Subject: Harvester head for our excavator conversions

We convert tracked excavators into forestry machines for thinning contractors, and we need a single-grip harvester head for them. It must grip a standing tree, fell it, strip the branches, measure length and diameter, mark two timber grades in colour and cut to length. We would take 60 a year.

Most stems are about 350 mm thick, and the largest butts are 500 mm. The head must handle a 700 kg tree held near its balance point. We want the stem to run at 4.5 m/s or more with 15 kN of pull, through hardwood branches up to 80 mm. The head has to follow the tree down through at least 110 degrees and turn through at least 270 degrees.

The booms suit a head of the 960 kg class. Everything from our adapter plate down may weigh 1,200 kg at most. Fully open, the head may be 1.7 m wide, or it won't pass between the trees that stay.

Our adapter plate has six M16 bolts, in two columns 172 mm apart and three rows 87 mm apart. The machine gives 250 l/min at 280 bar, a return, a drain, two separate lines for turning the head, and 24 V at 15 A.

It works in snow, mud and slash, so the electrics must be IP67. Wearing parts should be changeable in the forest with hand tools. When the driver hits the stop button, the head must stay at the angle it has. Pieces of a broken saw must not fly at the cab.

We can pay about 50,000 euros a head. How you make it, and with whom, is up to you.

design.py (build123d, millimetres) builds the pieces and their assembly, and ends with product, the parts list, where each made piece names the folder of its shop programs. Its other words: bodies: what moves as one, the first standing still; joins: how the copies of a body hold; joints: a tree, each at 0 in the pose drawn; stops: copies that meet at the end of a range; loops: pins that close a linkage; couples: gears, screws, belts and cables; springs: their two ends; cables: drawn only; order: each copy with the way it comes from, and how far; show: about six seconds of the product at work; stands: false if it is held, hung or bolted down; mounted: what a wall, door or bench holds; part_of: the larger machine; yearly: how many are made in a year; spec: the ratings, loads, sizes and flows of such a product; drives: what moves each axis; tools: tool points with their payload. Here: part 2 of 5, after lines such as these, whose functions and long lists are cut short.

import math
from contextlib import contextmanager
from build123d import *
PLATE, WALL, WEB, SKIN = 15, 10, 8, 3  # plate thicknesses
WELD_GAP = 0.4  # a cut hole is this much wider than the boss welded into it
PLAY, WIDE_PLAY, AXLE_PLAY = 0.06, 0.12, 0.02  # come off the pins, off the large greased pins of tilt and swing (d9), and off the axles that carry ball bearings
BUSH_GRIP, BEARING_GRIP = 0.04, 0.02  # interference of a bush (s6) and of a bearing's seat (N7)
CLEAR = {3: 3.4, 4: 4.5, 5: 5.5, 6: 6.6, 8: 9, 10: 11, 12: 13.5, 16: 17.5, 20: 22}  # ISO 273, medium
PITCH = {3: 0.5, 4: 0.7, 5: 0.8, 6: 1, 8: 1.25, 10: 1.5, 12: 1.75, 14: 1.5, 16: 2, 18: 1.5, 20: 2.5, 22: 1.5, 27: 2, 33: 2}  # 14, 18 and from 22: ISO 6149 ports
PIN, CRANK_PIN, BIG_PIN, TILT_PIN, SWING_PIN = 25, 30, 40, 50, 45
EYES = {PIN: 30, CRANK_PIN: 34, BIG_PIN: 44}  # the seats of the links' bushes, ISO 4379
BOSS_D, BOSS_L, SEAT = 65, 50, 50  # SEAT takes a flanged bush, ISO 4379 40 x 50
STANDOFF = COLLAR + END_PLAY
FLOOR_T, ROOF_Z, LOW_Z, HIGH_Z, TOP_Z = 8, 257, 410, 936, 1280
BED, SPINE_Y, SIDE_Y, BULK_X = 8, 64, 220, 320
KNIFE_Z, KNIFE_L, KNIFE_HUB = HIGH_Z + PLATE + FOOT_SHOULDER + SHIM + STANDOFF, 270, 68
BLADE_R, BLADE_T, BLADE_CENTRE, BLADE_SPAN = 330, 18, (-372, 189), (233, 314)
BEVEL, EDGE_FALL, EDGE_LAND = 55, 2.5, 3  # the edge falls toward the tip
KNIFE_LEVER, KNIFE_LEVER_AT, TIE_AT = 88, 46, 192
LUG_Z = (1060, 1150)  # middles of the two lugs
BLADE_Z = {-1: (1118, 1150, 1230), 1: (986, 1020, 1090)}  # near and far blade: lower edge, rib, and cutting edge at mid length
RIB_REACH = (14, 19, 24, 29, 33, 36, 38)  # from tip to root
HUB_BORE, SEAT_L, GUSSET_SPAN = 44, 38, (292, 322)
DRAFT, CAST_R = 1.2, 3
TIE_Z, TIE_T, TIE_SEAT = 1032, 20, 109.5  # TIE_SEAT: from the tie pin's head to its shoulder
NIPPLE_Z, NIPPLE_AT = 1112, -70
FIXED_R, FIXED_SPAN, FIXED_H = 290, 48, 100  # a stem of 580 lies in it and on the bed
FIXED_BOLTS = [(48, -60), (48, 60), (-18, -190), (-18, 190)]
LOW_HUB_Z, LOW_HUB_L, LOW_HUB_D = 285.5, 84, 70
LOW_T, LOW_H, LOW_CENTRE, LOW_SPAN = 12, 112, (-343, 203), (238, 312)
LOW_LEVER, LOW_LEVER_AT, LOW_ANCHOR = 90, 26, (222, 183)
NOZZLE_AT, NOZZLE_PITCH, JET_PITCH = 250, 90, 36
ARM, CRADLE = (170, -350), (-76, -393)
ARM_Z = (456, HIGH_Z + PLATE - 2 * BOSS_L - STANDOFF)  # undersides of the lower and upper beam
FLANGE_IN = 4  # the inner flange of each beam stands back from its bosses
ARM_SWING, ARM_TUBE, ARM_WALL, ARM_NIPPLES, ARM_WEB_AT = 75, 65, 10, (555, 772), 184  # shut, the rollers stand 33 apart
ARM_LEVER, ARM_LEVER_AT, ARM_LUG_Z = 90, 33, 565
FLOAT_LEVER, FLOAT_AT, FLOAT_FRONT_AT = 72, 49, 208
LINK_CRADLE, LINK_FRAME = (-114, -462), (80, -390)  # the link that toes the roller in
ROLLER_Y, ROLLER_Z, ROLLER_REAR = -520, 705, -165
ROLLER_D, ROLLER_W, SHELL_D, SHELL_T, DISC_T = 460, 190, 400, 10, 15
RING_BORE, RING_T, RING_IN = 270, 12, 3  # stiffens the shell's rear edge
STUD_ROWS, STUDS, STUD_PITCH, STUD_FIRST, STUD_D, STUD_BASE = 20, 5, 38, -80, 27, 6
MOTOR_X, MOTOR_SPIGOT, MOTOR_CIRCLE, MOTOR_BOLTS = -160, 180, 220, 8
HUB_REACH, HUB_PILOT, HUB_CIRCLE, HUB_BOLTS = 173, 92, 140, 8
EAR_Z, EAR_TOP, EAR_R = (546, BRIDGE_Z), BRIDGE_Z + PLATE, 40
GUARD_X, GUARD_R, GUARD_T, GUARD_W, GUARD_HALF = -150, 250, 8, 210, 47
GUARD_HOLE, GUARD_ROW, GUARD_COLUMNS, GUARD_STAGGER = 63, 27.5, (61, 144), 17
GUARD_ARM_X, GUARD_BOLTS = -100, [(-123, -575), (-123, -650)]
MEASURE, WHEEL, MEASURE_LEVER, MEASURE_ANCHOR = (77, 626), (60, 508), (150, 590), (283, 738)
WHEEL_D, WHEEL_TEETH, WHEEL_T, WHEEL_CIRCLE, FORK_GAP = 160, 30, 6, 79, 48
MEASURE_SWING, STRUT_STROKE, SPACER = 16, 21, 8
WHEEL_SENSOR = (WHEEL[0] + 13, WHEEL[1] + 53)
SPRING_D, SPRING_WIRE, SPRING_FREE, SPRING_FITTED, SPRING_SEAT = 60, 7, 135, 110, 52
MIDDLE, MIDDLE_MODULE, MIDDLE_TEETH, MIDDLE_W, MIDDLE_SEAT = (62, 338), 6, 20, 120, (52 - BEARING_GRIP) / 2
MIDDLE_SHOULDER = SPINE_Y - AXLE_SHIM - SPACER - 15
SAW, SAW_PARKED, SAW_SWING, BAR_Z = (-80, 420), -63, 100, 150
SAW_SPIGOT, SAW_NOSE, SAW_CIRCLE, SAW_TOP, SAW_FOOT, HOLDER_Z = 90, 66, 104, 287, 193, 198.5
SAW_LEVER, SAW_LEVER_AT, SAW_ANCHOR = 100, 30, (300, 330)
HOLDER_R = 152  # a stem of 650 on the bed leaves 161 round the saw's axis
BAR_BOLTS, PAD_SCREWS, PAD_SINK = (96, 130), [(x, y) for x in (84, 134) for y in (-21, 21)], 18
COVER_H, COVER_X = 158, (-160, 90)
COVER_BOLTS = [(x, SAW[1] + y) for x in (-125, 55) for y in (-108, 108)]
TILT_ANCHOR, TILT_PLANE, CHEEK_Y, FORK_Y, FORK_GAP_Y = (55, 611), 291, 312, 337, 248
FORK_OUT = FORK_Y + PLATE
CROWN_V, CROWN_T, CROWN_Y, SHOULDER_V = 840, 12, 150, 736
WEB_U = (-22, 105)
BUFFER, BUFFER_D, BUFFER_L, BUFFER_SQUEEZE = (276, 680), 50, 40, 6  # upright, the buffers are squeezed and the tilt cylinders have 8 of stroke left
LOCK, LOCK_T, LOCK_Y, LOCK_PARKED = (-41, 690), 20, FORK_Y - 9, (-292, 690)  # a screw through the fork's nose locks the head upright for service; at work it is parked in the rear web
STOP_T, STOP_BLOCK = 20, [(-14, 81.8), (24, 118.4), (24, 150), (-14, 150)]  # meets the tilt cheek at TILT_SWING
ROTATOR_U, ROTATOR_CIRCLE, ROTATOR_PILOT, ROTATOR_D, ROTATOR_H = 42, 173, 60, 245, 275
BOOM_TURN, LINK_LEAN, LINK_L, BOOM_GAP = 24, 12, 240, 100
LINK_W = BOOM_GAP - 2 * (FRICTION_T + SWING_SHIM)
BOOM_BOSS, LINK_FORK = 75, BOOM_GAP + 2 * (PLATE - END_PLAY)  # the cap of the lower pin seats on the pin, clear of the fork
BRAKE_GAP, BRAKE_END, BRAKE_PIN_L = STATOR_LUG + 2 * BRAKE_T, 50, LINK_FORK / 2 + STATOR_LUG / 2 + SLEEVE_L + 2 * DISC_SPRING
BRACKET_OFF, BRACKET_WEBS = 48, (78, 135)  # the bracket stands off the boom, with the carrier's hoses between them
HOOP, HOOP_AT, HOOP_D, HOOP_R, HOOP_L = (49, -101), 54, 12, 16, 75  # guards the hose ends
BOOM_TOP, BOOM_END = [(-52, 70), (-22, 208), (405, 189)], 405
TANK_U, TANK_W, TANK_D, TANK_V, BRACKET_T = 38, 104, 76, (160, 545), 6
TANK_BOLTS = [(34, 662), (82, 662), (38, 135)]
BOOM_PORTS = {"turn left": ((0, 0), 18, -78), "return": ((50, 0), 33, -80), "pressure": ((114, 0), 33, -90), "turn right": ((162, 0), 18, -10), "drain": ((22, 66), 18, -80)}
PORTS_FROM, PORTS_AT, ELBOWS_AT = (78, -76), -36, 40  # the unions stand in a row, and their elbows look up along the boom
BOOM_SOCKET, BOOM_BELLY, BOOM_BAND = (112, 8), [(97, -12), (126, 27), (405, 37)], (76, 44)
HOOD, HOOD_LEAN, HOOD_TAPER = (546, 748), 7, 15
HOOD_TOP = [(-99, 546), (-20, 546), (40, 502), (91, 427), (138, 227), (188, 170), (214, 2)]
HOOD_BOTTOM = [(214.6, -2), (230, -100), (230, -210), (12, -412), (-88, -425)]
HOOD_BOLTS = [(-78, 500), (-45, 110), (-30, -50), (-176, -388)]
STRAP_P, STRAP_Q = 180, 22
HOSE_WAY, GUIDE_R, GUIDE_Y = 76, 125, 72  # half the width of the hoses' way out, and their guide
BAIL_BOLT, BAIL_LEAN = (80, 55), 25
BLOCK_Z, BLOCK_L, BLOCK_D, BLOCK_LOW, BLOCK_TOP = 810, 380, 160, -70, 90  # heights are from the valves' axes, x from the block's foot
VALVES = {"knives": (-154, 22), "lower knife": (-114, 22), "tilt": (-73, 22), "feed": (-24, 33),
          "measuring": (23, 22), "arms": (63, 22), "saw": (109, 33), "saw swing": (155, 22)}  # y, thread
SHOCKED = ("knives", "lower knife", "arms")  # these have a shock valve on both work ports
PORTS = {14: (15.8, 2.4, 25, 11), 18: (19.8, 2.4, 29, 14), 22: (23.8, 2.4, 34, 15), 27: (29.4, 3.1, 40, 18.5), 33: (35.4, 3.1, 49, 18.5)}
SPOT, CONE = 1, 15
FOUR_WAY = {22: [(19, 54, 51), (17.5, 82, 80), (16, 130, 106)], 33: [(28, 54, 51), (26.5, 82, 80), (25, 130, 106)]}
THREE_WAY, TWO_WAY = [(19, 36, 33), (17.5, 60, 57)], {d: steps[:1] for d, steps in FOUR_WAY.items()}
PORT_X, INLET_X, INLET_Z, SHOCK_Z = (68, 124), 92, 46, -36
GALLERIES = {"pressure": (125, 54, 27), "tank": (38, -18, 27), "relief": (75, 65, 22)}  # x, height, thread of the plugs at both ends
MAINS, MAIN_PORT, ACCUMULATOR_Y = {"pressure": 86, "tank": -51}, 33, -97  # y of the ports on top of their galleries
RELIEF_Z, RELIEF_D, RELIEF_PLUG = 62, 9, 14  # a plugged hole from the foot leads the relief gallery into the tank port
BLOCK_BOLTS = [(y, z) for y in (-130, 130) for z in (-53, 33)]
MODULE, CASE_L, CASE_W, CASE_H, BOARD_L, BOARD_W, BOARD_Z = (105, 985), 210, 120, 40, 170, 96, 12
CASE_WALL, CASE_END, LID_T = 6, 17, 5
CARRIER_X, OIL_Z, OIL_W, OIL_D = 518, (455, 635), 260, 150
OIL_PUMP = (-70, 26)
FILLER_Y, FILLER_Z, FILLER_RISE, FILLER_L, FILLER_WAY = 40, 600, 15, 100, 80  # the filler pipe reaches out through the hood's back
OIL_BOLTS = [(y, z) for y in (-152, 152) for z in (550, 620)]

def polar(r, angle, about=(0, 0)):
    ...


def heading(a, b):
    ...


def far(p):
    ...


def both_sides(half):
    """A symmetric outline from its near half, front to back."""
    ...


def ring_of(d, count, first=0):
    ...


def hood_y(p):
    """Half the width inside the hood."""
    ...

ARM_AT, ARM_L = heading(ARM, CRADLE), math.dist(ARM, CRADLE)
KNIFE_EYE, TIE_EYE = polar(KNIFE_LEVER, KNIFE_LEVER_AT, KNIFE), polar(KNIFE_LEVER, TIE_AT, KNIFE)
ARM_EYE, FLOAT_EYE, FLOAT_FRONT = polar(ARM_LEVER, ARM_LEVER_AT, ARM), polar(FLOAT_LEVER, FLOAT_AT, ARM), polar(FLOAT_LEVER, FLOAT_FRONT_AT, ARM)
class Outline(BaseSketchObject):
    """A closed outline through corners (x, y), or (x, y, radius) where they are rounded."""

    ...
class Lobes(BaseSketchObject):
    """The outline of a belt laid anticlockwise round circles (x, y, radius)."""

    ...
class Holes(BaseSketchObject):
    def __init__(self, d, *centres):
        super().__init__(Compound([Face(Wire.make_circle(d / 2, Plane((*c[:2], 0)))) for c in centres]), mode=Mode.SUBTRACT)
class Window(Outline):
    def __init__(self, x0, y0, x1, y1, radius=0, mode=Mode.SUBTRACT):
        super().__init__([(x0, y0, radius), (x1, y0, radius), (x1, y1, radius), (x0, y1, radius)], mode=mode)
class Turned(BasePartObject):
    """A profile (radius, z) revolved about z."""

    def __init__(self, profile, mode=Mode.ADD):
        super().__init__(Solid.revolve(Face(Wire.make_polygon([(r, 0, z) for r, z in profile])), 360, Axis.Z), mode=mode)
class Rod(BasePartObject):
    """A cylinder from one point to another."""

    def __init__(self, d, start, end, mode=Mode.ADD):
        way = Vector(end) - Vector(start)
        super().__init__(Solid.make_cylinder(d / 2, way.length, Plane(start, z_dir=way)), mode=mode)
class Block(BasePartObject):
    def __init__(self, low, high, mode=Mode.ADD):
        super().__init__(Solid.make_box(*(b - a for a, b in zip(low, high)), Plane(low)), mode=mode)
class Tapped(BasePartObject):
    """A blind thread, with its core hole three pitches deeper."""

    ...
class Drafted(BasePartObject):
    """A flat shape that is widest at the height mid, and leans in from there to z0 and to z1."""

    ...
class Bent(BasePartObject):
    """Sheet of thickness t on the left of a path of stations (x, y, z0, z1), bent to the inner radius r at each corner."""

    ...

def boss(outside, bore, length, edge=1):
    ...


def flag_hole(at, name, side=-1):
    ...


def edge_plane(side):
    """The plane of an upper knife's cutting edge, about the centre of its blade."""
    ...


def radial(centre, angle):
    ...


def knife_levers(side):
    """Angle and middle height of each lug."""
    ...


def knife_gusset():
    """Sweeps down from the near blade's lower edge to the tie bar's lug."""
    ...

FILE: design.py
def upper_knife(side, stock=0):
    """The near knife (side -1), or the far one before it is mirrored. With stock it is the raw casting, parted at its rib."""
    lean = math.tan(math.radians(DRAFT))
    low, rib, high = (z - KNIFE_Z for z in BLADE_Z[side])
    eye, tie, (tip, root) = polar(KNIFE_LEVER, KNIFE_LEVER_AT), polar(KNIFE_LEVER, TIE_AT), BLADE_SPAN
    hub, outer, top = KNIFE_HUB / 2 + 2, BLADE_R + BLADE_T, high + 22
    blade = lambda r, a: polar(r, a, BLADE_CENTRE)
    with BuildPart() as part:
        for k, reach in enumerate(RIB_REACH):
            with BuildSketch(radial(BLADE_CENTRE, tip + (root - tip) * k / (len(RIB_REACH) - 1))):
                Outline([(BLADE_R, rib), (BLADE_R + (rib - low) * lean, low, 3), (outer - (rib - low) * lean, low, 7), (outer - 12 * lean, rib - 12, 5), (outer + reach - 0.3, rib - 7, 4), (outer + reach, rib),
                         (outer + reach - 0.3, rib + 7, 4), (outer - 14 * lean, rib + 14, 7), (outer - (top - rib) * lean, top), (BLADE_R + (top - rib) * lean, top)])
        loft()
        with BuildSketch(edge_plane(side) * radial((0, 0), tip - 5)):
            land = BLADE_R + EDGE_LAND + stock
            Outline([(BLADE_R - 10, 0), (land, 0), (land + 17, -17 * math.tan(math.radians(BEVEL))), (land + 17, 60), (BLADE_R - 10, 60)])
        revolve(axis=Axis(edge_plane(side).origin, edge_plane(side).z_dir), revolution_arc=root - tip + 10, mode=Mode.SUBTRACT)
        with BuildSketch(Plane(Vector(*blade(BLADE_R - 20, tip)), x_dir=(*polar(1, tip + 90), 0), z_dir=(*polar(1, tip), 0))):  # the tip: drafted, with round corners
            Outline([(-9, low - 2), (30, low - 2), (5, low - 0.5, 16), (2, rib), (7, high - 8, 16), (30, high + 2), (-9, high + 30)])
        extrude(amount=80, mode=Mode.SUBTRACT)
        with BuildSketch(mode=Mode.PRIVATE) as arm:
            Outline([(0, 28), (-85, 14, 40), blade(BLADE_R + 2, root + 1), blade(BLADE_R + 2, root - 3), blade(outer + 10, root - 3), (-85, -42, 60), (0, -27)])
        with BuildSketch(mode=Mode.PRIVATE) as web:  # the rib runs on into the hub
            Outline([blade(BLADE_R + 9, root - 1), blade(outer + RIB_REACH[-1] - 2, root - 1), (10, -32), (0, 14), (-88, 0)])
        Drafted(arm.sketch, rib - 9 if side < 0 else low + 6, rib + 0.5, high - 15, DRAFT)
        Drafted(web.sketch, rib - 6.5, rib - 0.5, rib + 6.5, 2)
        if side < 0:
            add(knife_gusset())
        for angle, z in knife_levers(side):
            with BuildSketch(mode=Mode.PRIVATE) as lever:
                Lobes((0, 0, hub - 6), (*polar(KNIFE_LEVER, angle), 28), *[(*blade(BLADE_R + 12, GUSSET_SPAN[1] - 2), 23)] * (angle == TIE_AT))
            Drafted(lever.sketch, z - PLATE / 2, z, z + PLATE / 2, 2)
        Turned([(0, -stock), (hub - (rib + stock) * lean, -stock), (hub, rib), (hub - (KNIFE_L + stock - rib) * lean, KNIFE_L + stock), (0, KNIFE_L + stock)])
        roots = [z + s * PLATE / 2 - KNIFE_Z for z in LUG_Z for s in (-1, 1)] + [high - 15]  # of the lugs and the arm, on the hub
        fillet([edge for edge in part.edges().filter_by(GeomType.CIRCLE) if edge.length > 30 and math.hypot(*tuple(edge.arc_center)[:2]) < 0.1 and min(abs(edge.arc_center.Z - z) for z in roots) < 0.1], CAST_R)
        if not stock:
            Rod(HUB_BORE, (0, 0, 0), (0, 0, KNIFE_L), Mode.SUBTRACT)
            with Locations(Pos(), Pos(0, 0, KNIFE_L) * Rot(180, 0, 0)):
                Turned([(0, 0), (SEAT / 2, 0), (SEAT / 2, SEAT_L), (0, SEAT_L + 0.3 * SEAT)], Mode.SUBTRACT)
            Rod(PIN, (*eye, 0), (*eye, KNIFE_L), Mode.SUBTRACT)
            Rod(6, (0, 0, NIPPLE_Z - KNIFE_Z), (*polar(50, NIPPLE_AT), NIPPLE_Z - KNIFE_Z), Mode.SUBTRACT)
            if side < 0:
                Rod(PIN, (*tie, 0), (*tie, rib - PLATE), Mode.SUBTRACT)
                Tapped(20, 32, (*tie, rib - 9), (0, 0, 1))
    return part.part


def make_near_knife(stock=0):
    return upper_knife(-1, stock)


def make_far_knife(stock=0):
    with BuildPart() as part:
        add(upper_knife(1, stock))
        mirror(about=Plane.XZ, mode=Mode.REPLACE)
    return part.part


def make_fixed_knife(stock=0):
    """A curved blade on a bolting flange; the bed line x = 0 touches its inside."""
    lean, foot, centre = math.tan(math.radians(DRAFT)), 20, (-FIXED_R, 0)
    land, heel = FIXED_R + EDGE_LAND + 1, FIXED_H - 14 * math.tan(math.radians(BEVEL))
    with BuildPart() as part:
        with BuildSketch(radial(centre, -FIXED_SPAN)):
            Outline([(FIXED_R, -stock), (FIXED_R + 24 + stock / 14, -stock), (FIXED_R + 22, foot + 8), (land + 14, heel), *[(land + 13.8, heel + stock)] * (stock > 0), (land + stock, FIXED_H), (FIXED_R + FIXED_H * lean, FIXED_H)])
        revolve(axis=Axis((*centre, 0), (0, 0, 1)), revolution_arc=2 * FIXED_SPAN)
        with BuildSketch(Plane.XY.offset(-5)) as ends:
            for s in (-1, 1):
                Outline([polar(r, s * a, centre) for r, a in ((FIXED_R - 30, FIXED_SPAN - 1), (FIXED_R + 50, FIXED_SPAN - 1), (FIXED_R + 50, FIXED_SPAN + 9), (FIXED_R - 30, FIXED_SPAN + 9))])
        extrude(ends.sketch, amount=FIXED_H + 10, taper=-2, mode=Mode.SUBTRACT)
        with BuildSketch(Plane.XY.offset(-stock)) as flange:
            Outline(both_sides([(-60, 0), (-105, -195), (-70, -238, 12), (4, -210, 24), (76, -80, 40), (76, 0)]))
            Holes(2 * FIXED_R + 20, centre)
            if stock:
                offset(amount=stock * math.tan(math.radians(3)), kind=Kind.INTERSECTION)
        extrude(flange.sketch, amount=foot + stock, taper=3)
        fillet(part.edges().filter_by(GeomType.CIRCLE).filter_by_position(Axis.Z, foot - 0.1, foot + 0.1).sort_by(SortBy.LENGTH)[-1], CAST_R)
        if not stock:
            for x, y in FIXED_BOLTS:
                Rod(16, (x, y, 0), (x, y, foot), Mode.SUBTRACT)
    return part.part


def make_tie_bar():
    return link(math.dist(TIE_EYE, far(KNIFE_EYE)), 29, 22, TIE_T, EYES[PIN], bow=18)  # bowed to clear the post


def make_lower_blade():
    outer = BLADE_R + LOW_T
    with BuildPart() as part:
        with BuildSketch(Plane.XZ):
            Outline([(BLADE_R, 0), (outer, 0), (outer, LOW_H - (LOW_T - 1) * math.tan(math.radians(BEVEL))), (BLADE_R + 1, LOW_H), (BLADE_R, LOW_H)])
        revolve(axis=Axis.Z, revolution_arc=LOW_SPAN[1] - LOW_SPAN[0])
    return part.part


def under_marker(pitch):
    return [polar(s * pitch / 2, NOZZLE_AT + 90, polar(BLADE_R + LOW_T + 20, NOZZLE_AT, LOW_CENTRE)) for s in (-1, 1)]


def make_lower_knife_rib():
    inner = BLADE_R + LOW_T
    blade = lambda r, a: polar(r, a, LOW_CENTRE)
    with BuildPart() as part:
        with BuildSketch():
            with BuildLine():
                ThreePointArc(blade(inner, LOW_SPAN[1]), blade(inner, 275), blade(inner, LOW_SPAN[0] + 1))
                Line(blade(inner, LOW_SPAN[0] + 1), blade(inner + 30, LOW_SPAN[0] + 2))
                ThreePointArc(blade(inner + 30, LOW_SPAN[0] + 2), blade(inner + 52, 275), (-60, -72))
                Polyline((-60, -72), (20, -40), (-15, 42), blade(inner, LOW_SPAN[1]))
            make_face()
            Lobes((0, 0, 52), (*polar(LOW_LEVER, LOW_LEVER_AT), 29))
            Holes(LOW_HUB_D + WELD_GAP, (0, 0))
            Holes(PIN, polar(LOW_LEVER, LOW_LEVER_AT))
            Holes(CLEAR[10], *under_marker(NOZZLE_PITCH), *under_marker(JET_PITCH))
        extrude(amount=PLATE)
    return part.part


def lower_web_line():
    """From the blade's root toward the hub; the dye lines pass between its end and the hub."""
    return polar(BLADE_R + LOW_T, LOW_SPAN[1], LOW_CENTRE), (-56, -12)


def make_lower_knife_web():
    with BuildPart() as part:
        with BuildSketch():
            Window(0, 0, round(math.dist(*lower_web_line())), LOW_HUB_L - 2 * PLATE, mode=Mode.ADD)
        extrude(amount=LOW_T)
    return part.part


def make_lower_knife_hub():
    return boss(LOW_HUB_D, SEAT, LOW_HUB_L)


# ---------------------------------------------------------------- roller arms, drawn about their pivots as they lie on the near side

ARM_TIP = (CRADLE[0] - ARM[0], CRADLE[1] - ARM[1])


def arm_flange(eyes, pin=PIN, rim=27, keepers=(), hub=44):
    with BuildPart() as part:
        with BuildSketch():
            Lobes((0, 0, hub), (*ARM_TIP, EAR_R), *((*eye, rim) for eye in eyes[1:]))
            for eye in eyes[:1]:
                Lobes((0, 0, 43), (*eye, rim))
            Holes(BOSS_D + WELD_GAP, (0, 0), ARM_TIP)
            for eye in eyes:
                Holes(pin, eye)
            for keeper in keepers:
                Holes(10, flag_hole(*keeper))
        extrude(amount=PLATE)
    return part.part


def make_arm_top_flange():
    eyes = [polar(FLOAT_LEVER, a) for a in (FLOAT_AT, FLOAT_FRONT_AT)]
    return arm_flange(eyes, BIG_PIN, 31, [(ARM_TIP, "cradle"), (eyes[1], "far bar")])


def make_arm_mid_flange():
    return arm_flange([], hub=EAR_R)


def make_arm_foot_flange():
    return arm_flange([polar(ARM_LEVER, ARM_LEVER_AT)])


def make_arm_lug():
    with BuildPart() as part:
        with BuildSketch():
            Lobes((0, 0, 48), (ARM_LEVER, 0, 27))
            with Locations(Rot(0, 0, ARM_WEB_AT - ARM_LEVER_AT)):  # a slot for the web
                Window(0, -PLATE / 2, 60, PLATE / 2 + WELD_GAP)
            Holes(ARM_TUBE + WELD_GAP, (0, 0))
            Holes(PIN, (ARM_LEVER, 0))
        extrude(amount=PLATE)
    return part.part


def make_arm_web():
    foot, head, back, clear = ARM_Z[0] + BOSS_L, ARM_Z[1], ARM_TUBE / 2, BOSS_D / 2 + 2
    with BuildPart() as part:
        with BuildSketch():
            Outline([(back, foot + 1), (clear, foot + 1), (clear, foot - FLANGE_IN), (195, foot - FLANGE_IN), (195, foot + 12), (58, foot + 22, 45), (58, head - 12, 20), (74, head),
                     (74, head + FLANGE_IN), (clear, head + FLANGE_IN), (clear, head - 1), (back, head - 1)])
        extrude(amount=PLATE)
    return part.part


def make_arm_strip():
    """Closes a beam's outer side."""
    with BuildPart() as part:
        with BuildSketch():
            Window(125, 0, round(ARM_L) - 14, BOSS_L - 2 * PLATE - FLANGE_IN, mode=Mode.ADD)
        extrude(amount=6)
    return part.part


def make_arm_tube():
    foot = ARM_Z[0] + BOSS_L
    with BuildPart() as part:
        with BuildSketch():
            Circle(ARM_TUBE / 2)
            Holes(ARM_TUBE - 2 * ARM_WALL, (0, 0))
        extrude(amount=ARM_Z[1] - foot)
        for z in ARM_NIPPLES:
            Rod(6, (0, 0, z - foot), (ARM_TUBE, 0, z - foot), Mode.SUBTRACT)
    return part.part


def link(length, eye, waist, thickness, hole, bow=0):
    with BuildPart() as part:
        with BuildSketch():
            Outline([(0, -waist), *[(length / 2, -waist - bow, 900)] * (bow > 0), (length, -waist), (length, waist), *[(length / 2, waist - bow, 900)] * (bow > 0), (0, waist)])
            with Locations((0, 0), (length, 0)):
                Circle(eye)
            Holes(hole, (0, 0), (length, 0))
        extrude(amount=thickness)
    return part.part


def make_floating_bar():  # a rigid bar
    return link(math.dist(FLOAT_EYE, far(FLOAT_FRONT)), 33, 18, PLATE, EYES[BIG_PIN])


def make_toe_link():  # one above and one below the bridge
    return link(math.dist(LINK_CRADLE, LINK_FRAME), 25, 14, WALL, CRANK_PIN)


# ---------------------------------------------------------------- cradles, guards and rollers

def make_motor_plate():
    """Drawn about the motor's axis; +x is toward the stem."""
    low, high, inner = EAR_Z[0] - ROLLER_Z, EAR_TOP - ROLLER_Z, CRADLE[1] + EAR_R - 5 - ROLLER_Y
    with BuildPart() as part:
        with BuildSketch():
            Outline([(-85, low, 10), (inner, low, 6), (inner, high, 6), (-75, high, 30), (-140, 50, 40), (-140, -60, 40)])
            Holes(MOTOR_SPIGOT + 1, (0, 0))
            Holes(12, *ring_of(MOTOR_CIRCLE, MOTOR_BOLTS, 22.5))
        extrude(amount=PLATE)
    return part.part


def cradle_ear(toe):
    back, x, y = MOTOR_X + PLATE, CRADLE[0] + EAR_R, CRADLE[1] + EAR_R
    with BuildPart() as part:
        with BuildSketch():
            Outline([(back, -680), (GUARD_ARM_X, -680, 12), (GUARD_ARM_X, -555, 100), (-78, -480, 60), (x, -420, 40), (x, y, EAR_R), (CRADLE[0], y), (back, y - 5)])
            Holes(BOSS_D + WELD_GAP, CRADLE)
            Holes(16, *GUARD_BOLTS)
            if toe:
                Holes(EYES[CRANK_PIN], LINK_CRADLE)
        extrude(amount=PLATE)
    return part.part


def make_upper_ear():
    return cradle_ear(True)


def make_lower_ear():
    return cradle_ear(False)


def make_motor_cover():
    with BuildPart() as part:
        with BuildSketch():
            Outline([(MOTOR_X + PLATE, 728), (-113, 704, 10), (-32, 651, 6), (-32, 775, 6), (-88, 790, 20), (-112, EAR_Z[1]), (MOTOR_X + PLATE, EAR_Z[1])])
        extrude(amount=6)
    return part.part


def guard_blank():
    """The guard before rolling: x round its middle layer, y forward from its rear edge."""
    round_it = lambda a: math.radians(a) * (GUARD_R - GUARD_T / 2)
    half = round_it(GUARD_HALF)
    with BuildSketch() as blank:
        Outline([(-half, 0), (half, 0), (half, GUARD_W, 62), (-half, GUARD_W, 62)])
        Holes(GUARD_HOLE, *((round_it(row * GUARD_ROW), y + GUARD_STAGGER * (row == 0)) for row in (-1, 0, 1) for y in GUARD_COLUMNS))
    return blank.sketch.faces()[0]


def rolled_through(wire, radius):
    """What a flat outline sweeps, square to the sheet, once it is rolled about z."""
    def at(h):
        spot = lambda p: Vector(h, h * math.tan(p.X / radius), p.Y)
        straight = lambda e: e.geom_type == GeomType.LINE
        return Wire([Edge.make_line(spot(e @ 0), spot(e @ 1)) if straight(e) else Edge.make_spline([spot(e @ (k / 16)) for k in range(17 - e.is_closed)], periodic=e.is_closed, parameters=list(range(17))) for e in wire.edges()])
    return Solid.make_loft([at(radius / 2), at(radius * 1.1)], ruled=True)


def make_guard():
    blank, middle = guard_blank(), GUARD_R - GUARD_T / 2
    with BuildPart() as part:
        with BuildSketch(Plane.YZ):
            Window(-GUARD_R, -5, GUARD_T - GUARD_R, GUARD_W + 5, mode=Mode.ADD)
        revolve(axis=Axis.Z, revolution_arc=180)
        add(rolled_through(blank.outer_wire(), middle), mode=Mode.INTERSECT)
        for hole in blank.inner_wires():
            add(rolled_through(hole, middle), mode=Mode.SUBTRACT)
    return part.part


def make_guard_rib():
    with BuildPart() as part:
        with BuildSketch():
            Circle(GUARD_R - GUARD_T)
            Outline([(100, -172), (300, -172), (300, 172), (100, 172), (100, 150, 10), (152, 62, 40), (152, -62, 40), (100, -150, 10)], mode=Mode.INTERSECT)
        extrude(amount=PLATE)
    return part.part


def make_guard_arm():
    with BuildPart() as part:
        with BuildSketch():
            Outline([(MOTOR_X + PLATE, -553, 6), (MOTOR_X + PLATE, -695), (-130, -695, 8), (GUARD_ARM_X, -668, 20), (GUARD_ARM_X, -553, 12)])
            Holes(CLEAR[16], *GUARD_BOLTS)
        extrude(amount=PLATE)
    return part.part


def make_roller_shell():
    with BuildPart() as part:
        with BuildSketch():
            Circle(SHELL_D / 2)
            Holes(SHELL_D - 2 * SHELL_T, (0, 0))
        extrude(amount=ROLLER_W)
    return part.part


def make_roller_disc():
    with BuildPart() as part:
        with BuildSketch():
            Circle((SHELL_D - WELD_GAP) / 2 - SHELL_T)
            Holes(HUB_PILOT + 0.4, (0, 0))
            Holes(CLEAR[16], *ring_of(HUB_CIRCLE, HUB_BOLTS))
            Holes(60, *ring_of(280, HUB_BOLTS, 22.5))
        extrude(amount=DISC_T)
    return part.part


def make_roller_ring():
    with BuildPart() as part:
        with BuildSketch():
            Circle((SHELL_D - WELD_GAP) / 2 - SHELL_T)
            Holes(RING_BORE, (0, 0))
        extrude(amount=RING_T)
    return part.part


def make_stud_bar():
    """A row of studs forged on one strip; every other row is turned end for end."""
    height = (ROLLER_D - SHELL_D) / 2
    with BuildPart() as part:
        with BuildSketch():
            RectangleRounded(ROLLER_W, STUD_D + 6, 6)
        extrude(amount=STUD_BASE, taper=7)
        with Locations(*((STUD_FIRST + k * STUD_PITCH, 0) for k in range(STUDS))):
            Turned([(0, STUD_BASE), (STUD_D / 2, STUD_BASE), (STUD_D / 2 - 2, height - 10), (3.5, height), (0, height)])
        fillet([edge for edge in part.edges().filter_by_position(Axis.Z, STUD_BASE - 0.1, STUD_BASE + 0.1) if edge.is_closed], 2)
    return part.part


# ---------------------------------------------------------------- measuring wheel and middle roller

def make_measuring_hub():
    return boss(48, 32, 2 * (SPINE_Y - STANDOFF))


def make_measuring_arm():
    with BuildPart() as part:
        with BuildSketch():
            Lobes((*MEASURE, 34), (*WHEEL, 28), (*MEASURE_LEVER, 25))
            Holes(48 + WELD_GAP, MEASURE)
            Holes(PIN, WHEEL, MEASURE_LEVER)
            Holes(12, WHEEL_SENSOR)
        extrude(amount=WALL)
    return part.part


def make_wheel_hub():
    """Two 6005 bearings, one each side of a shoulder."""
    half, seat = FORK_GAP / 2 - SPACER, (47 - BEARING_GRIP) / 2
    with BuildPart() as part:
        Turned([(24, -half), (29, -half), (30, 1 - half), (30, WHEEL_T / 2), (46, WHEEL_T / 2), (46, half - 1), (45, half), (24, half), (seat, half - 0.5),
                (seat, SPACER / 2), (21, SPACER / 2), (21, -SPACER / 2), (seat, -SPACER / 2), (seat, 0.5 - half)])
        for x, y in ring_of(WHEEL_CIRCLE, 6, 30):
            Rod(6, (x, y, 0), (x, y, half), Mode.SUBTRACT)
    return part.part


def make_measuring_wheel():
    step = 360 / WHEEL_TEETH
    with BuildPart() as part:
        with BuildSketch():
            Outline([(*polar(r, (k + f) * step), *c) for k in range(WHEEL_TEETH) for r, f, c in ((WHEEL_D / 2, -0.05, ()), (WHEEL_D / 2, 0.05, ()), (WHEEL_D / 2 - 12, 0.5, (1.5,)))])
            Holes(60.3, (0, 0))
            Holes(CLEAR[6], *ring_of(WHEEL_CIRCLE, 6, 30))
            Holes(8, *ring_of(2 * round(math.dist(WHEEL, WHEEL_SENSOR)), 20))  # counted by the length sensor
        extrude(amount=WHEEL_T)
    return part.part


def make_spacer():
    return boss(31, PIN + 0.2, SPACER, 0.3)


def make_long_spacer():
    return boss(32, PIN + 0.5, 2 * (MIDDLE_SHOULDER), 0.3)


def middle_profile():
    """The blank: a 6205 bearing in each end, and grooves that part the teeth into rows."""
    tip, half, seat = MIDDLE_MODULE * (MIDDLE_TEETH + 2) / 2, MIDDLE_W / 2, MIDDLE_SHOULDER
    grooves = [(r, z + dz) for z in (-36, -12, 12, 36) for r, dz in ((tip, -4), (tip - 10, -4), (tip - 10, 4), (tip, 4))]
    return [(27, -half), (tip - 3, -half), (tip, 3 - half), *grooves, (tip, half - 3), (tip - 3, half), (27, half), (MIDDLE_SEAT, half - 1), (MIDDLE_SEAT, seat),
            (23, seat), (23, -seat), (MIDDLE_SEAT, -seat), (MIDDLE_SEAT, 1 - half)]


def make_middle_roller():
    pitch = MIDDLE_MODULE * MIDDLE_TEETH / 2
    base, root, tip = pitch * math.cos(math.radians(20)), pitch - 1.25 * MIDDLE_MODULE, pitch + MIDDLE_MODULE + 0.5
    involute = lambda r: math.degrees(math.sqrt(max(r / base, 1) ** 2 - 1) - math.acos(min(base / r, 1)))
    gap = lambda r: 90 / MIDDLE_TEETH - involute(pitch) + involute(r)
    flank = [base + (tip - base) * k / 4 for k in range(5)]
    with BuildPart() as part:
        Turned(middle_profile())
        with BuildSketch():
            with BuildLine() as outline:
                for s in (-1, 1):
                    Spline([polar(r, s * gap(r)) for r in flank])
                    Spline(polar(base, s * gap(base)), (root + 2.1, s * 3.26), (root + 0.72, s * 2.54), (root, s * 1.14))  # the hob's root fillet
                Line((root, -1.14), (root, 1.14))
                Polyline(polar(tip, -gap(tip)), (tip + 2, 0), polar(tip, gap(tip)))
            for k in range(MIDDLE_TEETH):
                add(Face(outline.wire()).rotate(Axis.Z, k * 360 / MIDDLE_TEETH))
        extrude(amount=MIDDLE_W, both=True, mode=Mode.SUBTRACT)
    return part.part


def make_wheel_spring():
    with BuildPart() as part:
        with BuildSketch():
            Circle(SPRING_D / 2)
            Holes(SPRING_D - 2 * SPRING_WIRE, (0, 0))
        extrude(amount=SPRING_FITTED)
    return part.part


# ---------------------------------------------------------------- saw

def make_saw_housing():
    """Takes the saw motor's nose; the bar holder swings on its spigot."""
    r, b, top, under = (SAW_SPIGOT - PLAY) / 2, SAW_NOSE / 2, SAW_TOP - SAW_FOOT, ROOF_Z - 7 - SAW_FOOT
    with BuildPart() as part:
        Turned([(b + 1, 0), (r - 1, 0), (r, 1), (r, under), (64, under), (65, under + 1), (65, top - 1), (64, top), (b + 1, top), (b, top - 1), (b, 1)])
        for x, y in ring_of(SAW_CIRCLE, 2, 90):
            Tapped(12, 22, (x, y, top), (0, 0, -1))
        for x, y in ring_of(78, 4, 45):
            Tapped(6, 14, (x, y, 0), (0, 0, 1))
    return part.part


def make_saw_hub():
    return boss(120, 100, ROOF_Z - 7 - STANDOFF - HOLDER_Z)


def make_saw_retainer():
    with BuildPart() as part:
        with BuildSketch():
            Circle(56)
            Holes(50, (0, 0))
            Holes(CLEAR[6], *ring_of(78, 4, 45))
        extrude(amount=6)
    return part.part


def make_bar_holder():
    with BuildPart() as part:
        with BuildSketch():
            Lobes((0, 0, 74), *((*polar(HOLDER_R - 18, a), 18) for a in (-9, 9)), (*polar(SAW_LEVER, SAW_LEVER_AT), 32))
            Holes(120 + WELD_GAP, (0, 0))
            Holes(PIN, polar(SAW_LEVER, SAW_LEVER_AT))
            Holes(10, *PAD_SCREWS)
        extrude(amount=PLATE)
    return part.part


def make_bar_clamp():
    with BuildPart() as part:
        with BuildSketch():
            Lobes(*((x, 0, 22) for x in BAR_BOLTS))
            Holes(CLEAR[12], *((x, 0) for x in BAR_BOLTS))
        extrude(amount=WALL)
    return part.part


def make_chain_catcher():
    length = ROOF_Z - BAR_Z + 22
    with BuildPart() as part:
        Turned([(0, 0), (13, 0), (14, -1), (14, 8 - length), (23, 8 - length), (24, 7 - length), (24, 1 - length), (23, -length), (0, -length)])
        Tapped(12, 24, (0, 0, 0), (0, 0, -1))
    return part.part


def make_saw_cover():
    with BuildPart() as part:
        Bent([(y, z, *COVER_X) for y, z in ((-125, 0), (-84, 0), (-56, COVER_H - 4), (56, COVER_H - 4), (84, 0), (125, 0))], 4, 8)
        for x, y in COVER_BOLTS:
            Rod(CLEAR[10], (y - SAW[1], -1, x), (y - SAW[1], 5, x), Mode.SUBTRACT)
    return part.part


def make_saw_cover_front():
    with BuildPart() as part:
        with BuildSketch():
            Outline([(-86, 2), (86, 2), (59, COVER_H, 12), (-59, COVER_H, 12)])
            for y in (-45, -10, 25):
                Window(y, 20, y + 20, 50, 9)
        extrude(amount=4)
    return part.part


# ---------------------------------------------------------------- tilt fork and what hangs it

def crown_line():
    """The underside of the crown's near half (y, v)."""
    return [(-FORK_OUT, SHOULDER_V - 4.6), (-CROWN_Y, CROWN_V - CROWN_T)]


def make_crown():
    (y0, v0), (y1, v1) = crown_line()
    with BuildPart() as part:
        Bent([(y0, v0, -73, 128), (y1, v1, -72, 158), (-y1, v1, -72, 158), (-y0, v0, -73, 128)], CROWN_T, 36)
        for u, y in ring_of(ROTATOR_CIRCLE, 6):
            Rod(CLEAR[16], (y, v1 - 1, ROTATOR_U + u), (y, CROWN_V + 1, ROTATOR_U + u), Mode.SUBTRACT)
        Rod(ROTATOR_PILOT + WELD_GAP, (0, v1 - 1, ROTATOR_U), (0, CROWN_V + 1, ROTATOR_U), Mode.SUBTRACT)
    return part.part


def crown_at(y):
    (y0, v0), (y1, v1) = crown_line()
    return v0 + (v1 - v0) * (-abs(y) - y0) / (y1 - y0)


def make_fork_arm():
    top = crown_at(FORK_OUT)
    with BuildPart() as part:
        with BuildSketch():
            Outline([(-73, top), (-58, 688, 60), (-60, 625, 30), (-33, 585, 60), (-33, 308, 300), (-68, -52, 52), (36, -58, 52), (105, 166, 300), (146, 319, 60), (135, 571, 200), (128, top)])
            Holes(90 + WELD_GAP, (0, 0))
            Holes(55 + WELD_GAP, TILT_ANCHOR)
            Holes(10, *TANK_BOLTS)
            Holes(CLEAR[16], LOCK)
            Holes(12, (-42, 641))
        extrude(amount=PLATE)
    return part.part


def web_outline(foot, reliefs):
    """Its top edge is cut away at each y of reliefs, so that no weld runs beside the rotator's screws."""
    half, top = [(-FORK_GAP_Y, 705, 45), (-FORK_GAP_Y, foot + 90, 20), (-FORK_Y + 30, foot), (-FORK_Y, foot), (-FORK_Y, crown_at(FORK_Y)), (*crown_line()[1], 36)], CROWN_V - CROWN_T
    with BuildSketch() as web:
        Outline([*half, *((-y, *rest) for y, *rest in half[::-1])])
        for y in reliefs:
            Window(y - 24, top - 22, y + 24, top + 20, 12)
    return web.sketch


def make_front_web():
    with BuildPart() as part:
        with BuildSketch():
            add(web_outline(STOP_BLOCK[0][1] + 10, (-75, 0, 75)))
            Holes(44, (-90, 765), (0, 765), (90, 765))
            Holes(10, BUFFER, (-BUFFER[0], BUFFER[1]))
            for s in (-1, 1):  # the lock lugs pass here when the buffers give
                Window(s * (LOCK_Y - LOCK_T - 4), LOCK[1] - 28, s * (FORK_Y + 10), LOCK[1] + 26, 5)
        extrude(amount=WEB)
    return part.part


def make_rear_web():
    with BuildPart() as part:
        with BuildSketch():
            add(web_outline(460, (-75, 0, 75)))
            Holes(16, LOCK_PARKED)
        extrude(amount=WEB)
    return part.part


def make_stop_block():
    with BuildPart() as part:
        with BuildSketch():
            Outline(STOP_BLOCK)
        extrude(amount=STOP_T)
    return part.part


def make_fork_lug():
    with BuildPart() as part:
        with BuildSketch():
            Window(WEB_U[0] + WEB, TILT_ANCHOR[1] - 32, WEB_U[1], TILT_ANCHOR[1] + 40, mode=Mode.ADD)
            Holes(CRANK_PIN, TILT_ANCHOR)
        extrude(amount=PLATE)
    return part.part


def make_fork_boss():
    return boss(90, 60, 34)


def tank_section(w, d, corner, inset=0.0):
    """A tank's wall, from its back round its chamfered face (across, out)."""
    cut = inset * math.tan(math.radians(22.5))
    return [(w / 2 - inset, 0), (w / 2 - inset, d - corner - cut), (w / 2 - corner - cut, d - inset), (corner + cut - w / 2, d - inset), (inset - w / 2, d - corner - cut), (inset - w / 2, 0)]


def tank_wall(w, d, corner, length):
    with BuildPart() as part:
        Bent([(*p, 0, length) for p in tank_section(w, d, corner)], SKIN, 4)
    return part.part


def tank_end(w, d, corner, holes):
    with BuildPart() as part:
        with BuildSketch():
            Outline([(*p, 7 * (p[1] > 0)) for p in tank_section(w, d, corner)])
            for size, at in holes:
                Holes(size, at)
        extrude(amount=SKIN)
    return part.part


def make_dye_tank():
    return tank_wall(TANK_W, TANK_D, 17, TANK_V[1] - TANK_V[0] - 2 * SKIN)


def make_dye_tank_end():
    return tank_end(TANK_W, TANK_D, 17, [(36 + WELD_GAP, (0, TANK_D / 2))])


def make_dye_tank_back():
    with BuildPart() as part:
        with BuildSketch():
            Outline([(TANK_U - 56, 150, 10), (TANK_U, 108, 22), (TANK_U + 56, 150, 10), (TANK_U + 56, 540, 30), (126, 590, 20), (126, 640, 10), (96, 678, 10), (16, 678, 8), (-8, 610, 30), (TANK_U - 56, 560, 30)])
            Holes(72, TILT_ANCHOR)
            Holes(CLEAR[10], *TANK_BOLTS)
        extrude(amount=BRACKET_T)
    return part.part


def make_tank_neck():
    return boss(36, 27, 18)


def make_oil_tank():
    z = FILLER_Z - OIL_Z[0] - SKIN
    with BuildPart() as part:
        add(tank_wall(OIL_W, OIL_D, 40, OIL_Z[1] - OIL_Z[0] - 2 * SKIN))
        Rod(26, (-FILLER_Y, OIL_D - 2 * SKIN, z), (-FILLER_Y, OIL_D + SKIN, z), Mode.SUBTRACT)
    return part.part


def make_filler_pipe():
    """Its foot is mitred to the tank's wall; its mouth takes the cap."""
    with BuildPart() as part:
        Turned([(12.5, -10), (17.5, -10), (17.5, FILLER_L), (13.5, FILLER_L), (13.5, FILLER_L - 18), (12.5, FILLER_L - 18)])
        split(bisect_by=Plane.XY.rotated((0, FILLER_RISE, 0)))
    return part.part


def make_oil_tank_floor():
    return tank_end(OIL_W, OIL_D, 40, [])


def make_oil_tank_top():
    return tank_end(OIL_W, OIL_D, 40, [(36 + WELD_GAP, OIL_PUMP)])


def make_oil_tank_back():
    with BuildPart() as part:
        with BuildSketch():
            Window(-170, OIL_Z[0] - 6, 170, OIL_Z[1] + 6, 10, Mode.ADD)
            Holes(CLEAR[8], *OIL_BOLTS)
        extrude(amount=SKIN)
    return part.part

def make_swing_link(stock=0):
    """The upper eye lies along z, the lower fork's pin along y; the link runs from the origin toward -x."""
    lean, half, fork = math.tan(math.radians(2)), LINK_W / 2 + stock, LINK_FORK / 2 + stock
    with BuildPart() as part:
        Turned([(0, -half), (58 - half * lean, -half), (58, 0), (58 - half * lean, half), (0, half)])
        for z in (-40, 0, 40):
            with BuildSketch(Plane.XY.offset(z)):
                d = abs(z) * lean
                Outline(both_sides([(0, d - 36), (-120, d - 36, 40), (-165, d - 62, 30), (-LINK_L, d - 62)]))
        loft(ruled=True)
        fillet([edge for edge in part.edges() if -60 < (edge @ 0.5).X < -40 and 1 < abs((edge @ 0.5).Z) < 41 and edge.length < 80], 2 * CAST_R)
        Rod(98, (-LINK_L, -fork, 0), (-LINK_L, fork, 0))
        if stock:
            with BuildSketch(Plane.YZ):
                Outline([(s * (fork - abs(z) * lean), s * z) for s in (1, -1) for z in (-60, 0, 60)])
            extrude(amount=2 * LINK_L, both=True, mode=Mode.INTERSECT)
        for z in (-52, 0, 52):
            with BuildSketch(Plane.XY.offset(z)):
                d = abs(z) * lean
                Window(-LINK_L - 60, -37.5 - d, d - 189, 37.5 + d, 2.5, Mode.ADD)
        loft(ruled=True, mode=Mode.SUBTRACT)
        if not stock:
            Rod(55, (0, 0, -half), (0, 0, half), Mode.SUBTRACT)
            with BuildSketch():
                Window(-LINK_L - 80, -BRAKE_GAP / 2, BRAKE_END - LINK_L, BRAKE_GAP / 2, 10, Mode.ADD)
            extrude(amount=60, both=True, mode=Mode.SUBTRACT)
            Rod(SWING_PIN, (-LINK_L, -fork, 0), (-LINK_L, fork, 0), Mode.SUBTRACT)
            Rod(55, (-LINK_L, 0, 0), (-LINK_L, fork, 0), Mode.SUBTRACT)
    return part.part


def make_boom_cheek():
    """x runs back along the boom, y up."""
    with BuildPart() as part:
        with BuildSketch():
            Outline([(-85, -72, 70), (60, -72, 70), (130, 20, 60), (BOOM_END, 30), (BOOM_END, 198), (-30, 218, 30)])
            Holes(BOOM_BOSS + WELD_GAP, (0, 0))
        extrude(amount=PLATE)
    return part.part


def make_boom_boss():
    return boss(BOOM_BOSS, SWING_PIN, PLATE)


def boom_face():
    """The boom web's front face: x across, y up from its foot, z outward."""
    foot, way = Vector(*BOOM_TOP[0], 0), (Vector(*BOOM_TOP[1]) - Vector(*BOOM_TOP[0])).normalized()
    return Plane(foot, x_dir=(0, 0, 1), z_dir=(-way.Y, way.X, 0))


def make_boom_web():
    with BuildPart() as part:
        Bent([(*p, -BOOM_GAP / 2, BOOM_GAP / 2) for p in [(BOOM_END - 0.7, BOOM_TOP[2][1]), *BOOM_TOP[1::-1]]], WEB, 18)
        with BuildSketch(boom_face()):
            Window(-28, -20, 28, 20, 18, Mode.ADD)
        extrude(amount=2 * WEB, both=True, mode=Mode.SUBTRACT)
    return part.part


def make_boom_band():
    with BuildPart() as part:
        with BuildSketch():
            RectangleRounded(BOOM_GAP - 12, BOOM_BAND[1], 14)
        extrude(amount=6)
    return part.part


def make_boom_belly():  # its front edge stops the link
    with BuildPart() as part:
        Bent([(*p, -BOOM_GAP / 2, BOOM_GAP / 2) for p in BOOM_BELLY], WEB, 18)
    return part.part


def make_boom_flange():  # where the carrier's adapter goes on
    with BuildPart() as part:
        with BuildSketch():
            Window(-105, 5, 105, 225, 15, Mode.ADD)
            Holes(CLEAR[16], *((x, y) for x in (-86, 86) for y in (28, 115, 202)))
        extrude(amount=PLATE)
    return part.part


def make_hose_hoop():
    """Stands on the bracket with both legs."""
    with BuildPart() as part:
        with BuildSketch():
            with Locations((0, HOOP_R), (0, -HOOP_R)):
                Circle(HOOP_D / 2)
        extrude(amount=HOOP_L)
        with BuildSketch(Plane((0, HOOP_R, HOOP_L))):
            Circle(HOOP_D / 2)
        revolve(axis=Axis((0, 0, HOOP_L), (1, 0, 0)), revolution_arc=180)
    return part.part


def boom_port(name):
    along, beside = BOOM_PORTS[name][0]
    return polar(beside, PORTS_AT + 90, polar(along, PORTS_AT, PORTS_FROM))


def make_hose_bracket():
    with BuildPart() as part:
        with BuildSketch():
            Outline([(68, 115, 8), (68, -30, 40), (12, -88, 14), (56, -126, 14), (92, -126, 40), (210, -203, 18), (241, -161, 18), (160, -80, 80), (160, 115, 8)])
            for name, (_, d, _) in BOOM_PORTS.items():
                Holes(d + 1, boom_port(name))
            Holes(12, BOOM_SOCKET)
        extrude(amount=PLATE)
    return part.part


def make_bracket_web():
    with BuildPart() as part:
        with BuildSketch():
            Window(0, 50, BRACKET_OFF, 110, mode=Mode.ADD)
        extrude(amount=PLATE)
    return part.part


# ---------------------------------------------------------------- hood

def hood_side(stations, front, bolts):
    """The near side, creased at p = 0: x is p, y across the head, z is q. stations: (p, lowest q, highest q)."""
    slope = math.tan(math.radians(HOOD_TAPER))
    with BuildPart() as part:
        Bent([(p, -hood_y(p), low, high) for p, low, high in stations[::-1]], SKIN, 6)
        with BuildSketch(Plane.XZ.offset(SIDE_Y)):
            Outline(front)
        extrude(amount=30, mode=Mode.SUBTRACT)
        for p, q in bolts:
            out = Vector(slope * (p > 0), -1, 0).normalized()
            Rod(CLEAR[10], Vector(p, -hood_y(p), q) - out, Vector(p, -hood_y(p), q) + out * 5, Mode.SUBTRACT)
    return part.part


def at_crease(a, b):
    return a[1] + (b[1] - a[1]) * a[0] / (a[0] - b[0])


def make_upper_hood_near():
    stations = [*((p, 2, q) for p, q in HOOD_TOP[:2]), (0, 2, at_crease(*HOOD_TOP[1:3])), *((p, 2, q) for p, q in HOOD_TOP[2:-1]), (HOOD_TOP[-1][0] - 0.5, 2, 5)]
    return hood_side(stations, [(-120, -10), (-56, -10), (-70, 150), (-99, 420), (-120, 420)], [*HOOD_BOLTS[:2], (STRAP_P, STRAP_Q)])


def make_lower_hood_near():
    (p0, q0), (p1, q1), (_, q2), corner, foot = HOOD_BOTTOM
    stations = [(-201, -405, q0), (*foot, q0), (0, at_crease(corner, foot), q0), (*corner, q0), (p0, q2 + (corner[1] - q2) * (p1 - p0) / (p1 - corner[0]), q0), (p1, q2, q1)]
    return hood_side(stations, [(-220, -345), (-201, -345), (-140, -255), (-50, -190, 30), (-50, 10), (-220, 10)], [*HOOD_BOLTS[2:], (STRAP_P, -STRAP_Q)])


def mirrored(shape):
    with BuildPart() as part:
        add(shape)
        mirror(about=Plane.XZ, mode=Mode.REPLACE)
    return part.part


def make_upper_hood_far():
    return mirrored(make_upper_hood_near())


def make_lower_hood_far():
    return mirrored(make_lower_hood_near())


def hood_back(path):
    """Welded between the two sides: x is p, y is q, z across the head."""
    for k, (a, b) in enumerate(zip(path, path[1:])):
        if a[0] * b[0] < 0:
            path = [*path[:k + 1], (0, at_crease(a, b)), *path[k + 1:]]
            break
    return [(p, q, 0.4 - hood_y(p), hood_y(p) - 0.4) for p, q in path[::-1]]


def make_upper_hood_back():
    (p0, q0), (p1, q1) = HOOD_TOP[-2:]
    with BuildPart() as part:
        Bent(hood_back(HOOD_TOP), SKIN, 6)
        with BuildSketch(Plane((p1, q1, 0), x_dir=(p0 - p1, q0 - q1, 0), z_dir=(q0 - q1, p1 - p0, 0))):
            Window(-30, -HOSE_WAY, 148, HOSE_WAY, 20, Mode.ADD)
        extrude(amount=6, both=True, mode=Mode.SUBTRACT)
    return part.part


def filler_in_hood():
    """Where the filler's axis passes the hood's back (p, q)."""
    foot = (CARRIER_X + WALL + SKIN + OIL_D, FILLER_Z)
    p, q = polar(math.dist(HOOD, foot), heading(HOOD, foot) - HOOD_LEAN)
    return HOOD_BOTTOM[1][0], round(q + (HOOD_BOTTOM[1][0] - p) * math.tan(math.radians(FILLER_RISE - HOOD_LEAN)))


def make_lower_hood_back():
    p, q = filler_in_hood()
    with BuildPart() as part:
        Bent(hood_back(HOOD_BOTTOM), SKIN, 6)
        Rod(FILLER_WAY, (p - 10, q, -FILLER_Y), (p + 10, q, -FILLER_Y), Mode.SUBTRACT)
    return part.part


def make_hood_strap():
    with BuildPart() as part:
        with BuildSketch():
            Lobes((-STRAP_Q, 0, 16), (STRAP_Q, 0, 16))
            Holes(10, (-STRAP_Q, 0), (STRAP_Q, 0))
        extrude(amount=WALL)
    return part.part


def make_hose_guide():
    """A channel with quarter-round cheeks: x across the head, y out from the hood, z up."""
    with BuildPart() as part:
        Bent([(x, y, 0, GUIDE_R) for x, y in ((-GUIDE_Y, GUIDE_R), (-GUIDE_Y, 0), (GUIDE_Y, 0), (GUIDE_Y, GUIDE_R))], 4, 8)
        with BuildSketch(Plane.YZ):
            Window(20, -1, GUIDE_R + 1, GUIDE_R + 1, mode=Mode.ADD)
            Outline([(0, -10), (GUIDE_R - 0.5, -10), (GUIDE_R - 0.5, GUIDE_R - 0.5, GUIDE_R - 22), (0, GUIDE_R - 0.5)], mode=Mode.SUBTRACT)
        extrude(amount=GUIDE_Y + 1, both=True, mode=Mode.SUBTRACT)
        Rod(CLEAR[10], (-GUIDE_Y - 1, *BAIL_BOLT), (GUIDE_Y + 1, *BAIL_BOLT), Mode.SUBTRACT)
    return part.part


def make_hose_bail():
    with BuildPart() as part:
        Bent([(x, y, -16, 16) for x, y in ((GUIDE_Y + 4, -16), (GUIDE_Y + 4, 95), (-GUIDE_Y - 4, 95), (-GUIDE_Y - 4, -16))], 4, 8)
        Rod(CLEAR[10], (-GUIDE_Y - 5, 0, 0), (GUIDE_Y + 5, 0, 0), Mode.SUBTRACT)
    return part.part


# ---------------------------------------------------------------- under the hood

def port_size(valve):
    return 27 if VALVES[valve][1] == 33 else 18


def inlet_size(valve):
    return 17 if VALVES[valve][1] == 33 else 12


def thread_depth(d):
    return SPOT + PORTS[d][3] + 1.5 * PITCH[d]


def core_depth(d):
    return thread_depth(d) + 2 * PITCH[d]


def port_mouth(d):
    """The spot face and the O-ring's seat (radius, depth), down to the thread."""
    cone, depth, face, _ = PORTS[d]
    foot = cone / 2 - depth * math.tan(math.radians(CONE))
    return [(face / 2, 0), (face / 2, SPOT), (cone / 2, SPOT), (foot, SPOT + depth), (d / 2, SPOT + depth + foot - d / 2)]


class Port(BasePartObject):
    """A sealed, threaded mouth, and the flat-bottomed steps (diameter, depth) that follow its core hole."""

    def __init__(self, d, at, way, steps=()):
        profile, above = [(0, 0), *port_mouth(d), (d / 2, thread_depth(d))], thread_depth(d)
        for size, depth, *_ in [(d - PITCH[d], core_depth(d)), *steps]:
            profile, above = [*profile, (size / 2, above), (size / 2, depth)], depth
        hole = Solid.revolve(Face(Wire.make_polygon([(r, 0, z) for r, z in [*profile, (0, above)]])), 360, Axis.Z)
        super().__init__(hole.transform_shape(Plane(at, z_dir=way).reverse_transform), mode=Mode.SUBTRACT)


def block_ports():
    """For each face's way in, its ports: thread, mouth and steps."""
    back, top, under = [], [], []
    for name, (y, d) in VALVES.items():
        back += [(d, (BLOCK_D, y, 0), FOUR_WAY[d]), (d, (BLOCK_D, y, INLET_Z), [*TWO_WAY[d], (inlet_size(name), BLOCK_D - INLET_X)])]
        back += [(22, (BLOCK_D, y, SHOCK_Z), FOUR_WAY[22])] * (name in SHOCKED)
        top += [(22, (INLET_X, y, BLOCK_TOP), [*THREE_WAY, (inlet_size(name), BLOCK_TOP)])]
        under += [(port_size(name), (x, y, BLOCK_LOW), [(port_size(name) - 9, -BLOCK_LOW)]) for x in PORT_X]
    for name, y, d, bore in (*((name, y, MAIN_PORT, 24) for name, y in MAINS.items()), ("pressure", ACCUMULATOR_Y, 18, 9)):
        x, z, _ = GALLERIES[name]
        top += [(d, (x, y, BLOCK_TOP), [(bore, BLOCK_TOP - z)])]
    ends = {(0, -s, 0): [(d, (x, s * BLOCK_L / 2, z), []) for x, z, d in GALLERIES.values()] for s in (-1, 1)}
    return {(-1, 0, 0): back, (0, 0, -1): top, (0, 0, 1): under, (1, 0, 0): [(RELIEF_PLUG, (0, MAINS["tank"], RELIEF_Z), [])], **ends}


def make_manifold():
    """x out from the bulkhead. In each section the oil passes from the pressure gallery through the inlet cartridge and the one on top to the spool.
    From its floor outward the spool's cavity opens to the tank gallery, a work port, its inlet and the other work port; a shock valve's crosses the same ports."""
    end = BLOCK_L / 2
    with BuildPart() as part:
        Block((0, -end, BLOCK_LOW), (BLOCK_D, end, BLOCK_TOP))
        for way, ports in block_ports().items():
            for d, mouth, steps in ports:
                Port(d, mouth, way, steps)
        for x, z, d in GALLERIES.values():
            Rod(d - PITCH[d], (x, -end, z), (x, end, z), Mode.SUBTRACT)
        Rod(RELIEF_D, (0, MAINS["tank"], RELIEF_Z), (GALLERIES["relief"][0], MAINS["tank"], RELIEF_Z), Mode.SUBTRACT)
        for y, z in BLOCK_BOLTS:
            Tapped(12, 16, (0, y, z), (1, 0, 0))
    return part.part


def case_corners():
    return [(x * (CASE_L / 2 - 7), y * (CASE_W / 2 - 7)) for x in (-1, 1) for y in (-1, 1)]


def lid_screws():
    return [(x * (CASE_L / 2 - 7), y * 24) for x in (-1, 1) for y in (-1, 1)]


def lead_pockets():
    """Room under the board for the soldered leads; it rests on the ledges at its ends and in its middle."""
    x, y = CASE_L / 2 - CASE_END - 11, CASE_W / 2 - CASE_WALL
    return [(4, -y, x, y), (-x, -y, -4, y)]


def gasket_line(out):
    """The case's opening, grown by out."""
    x, y = CASE_L / 2 - CASE_END + out, CASE_W / 2 - CASE_WALL + out
    return -x, -y, x, y, 9 + out
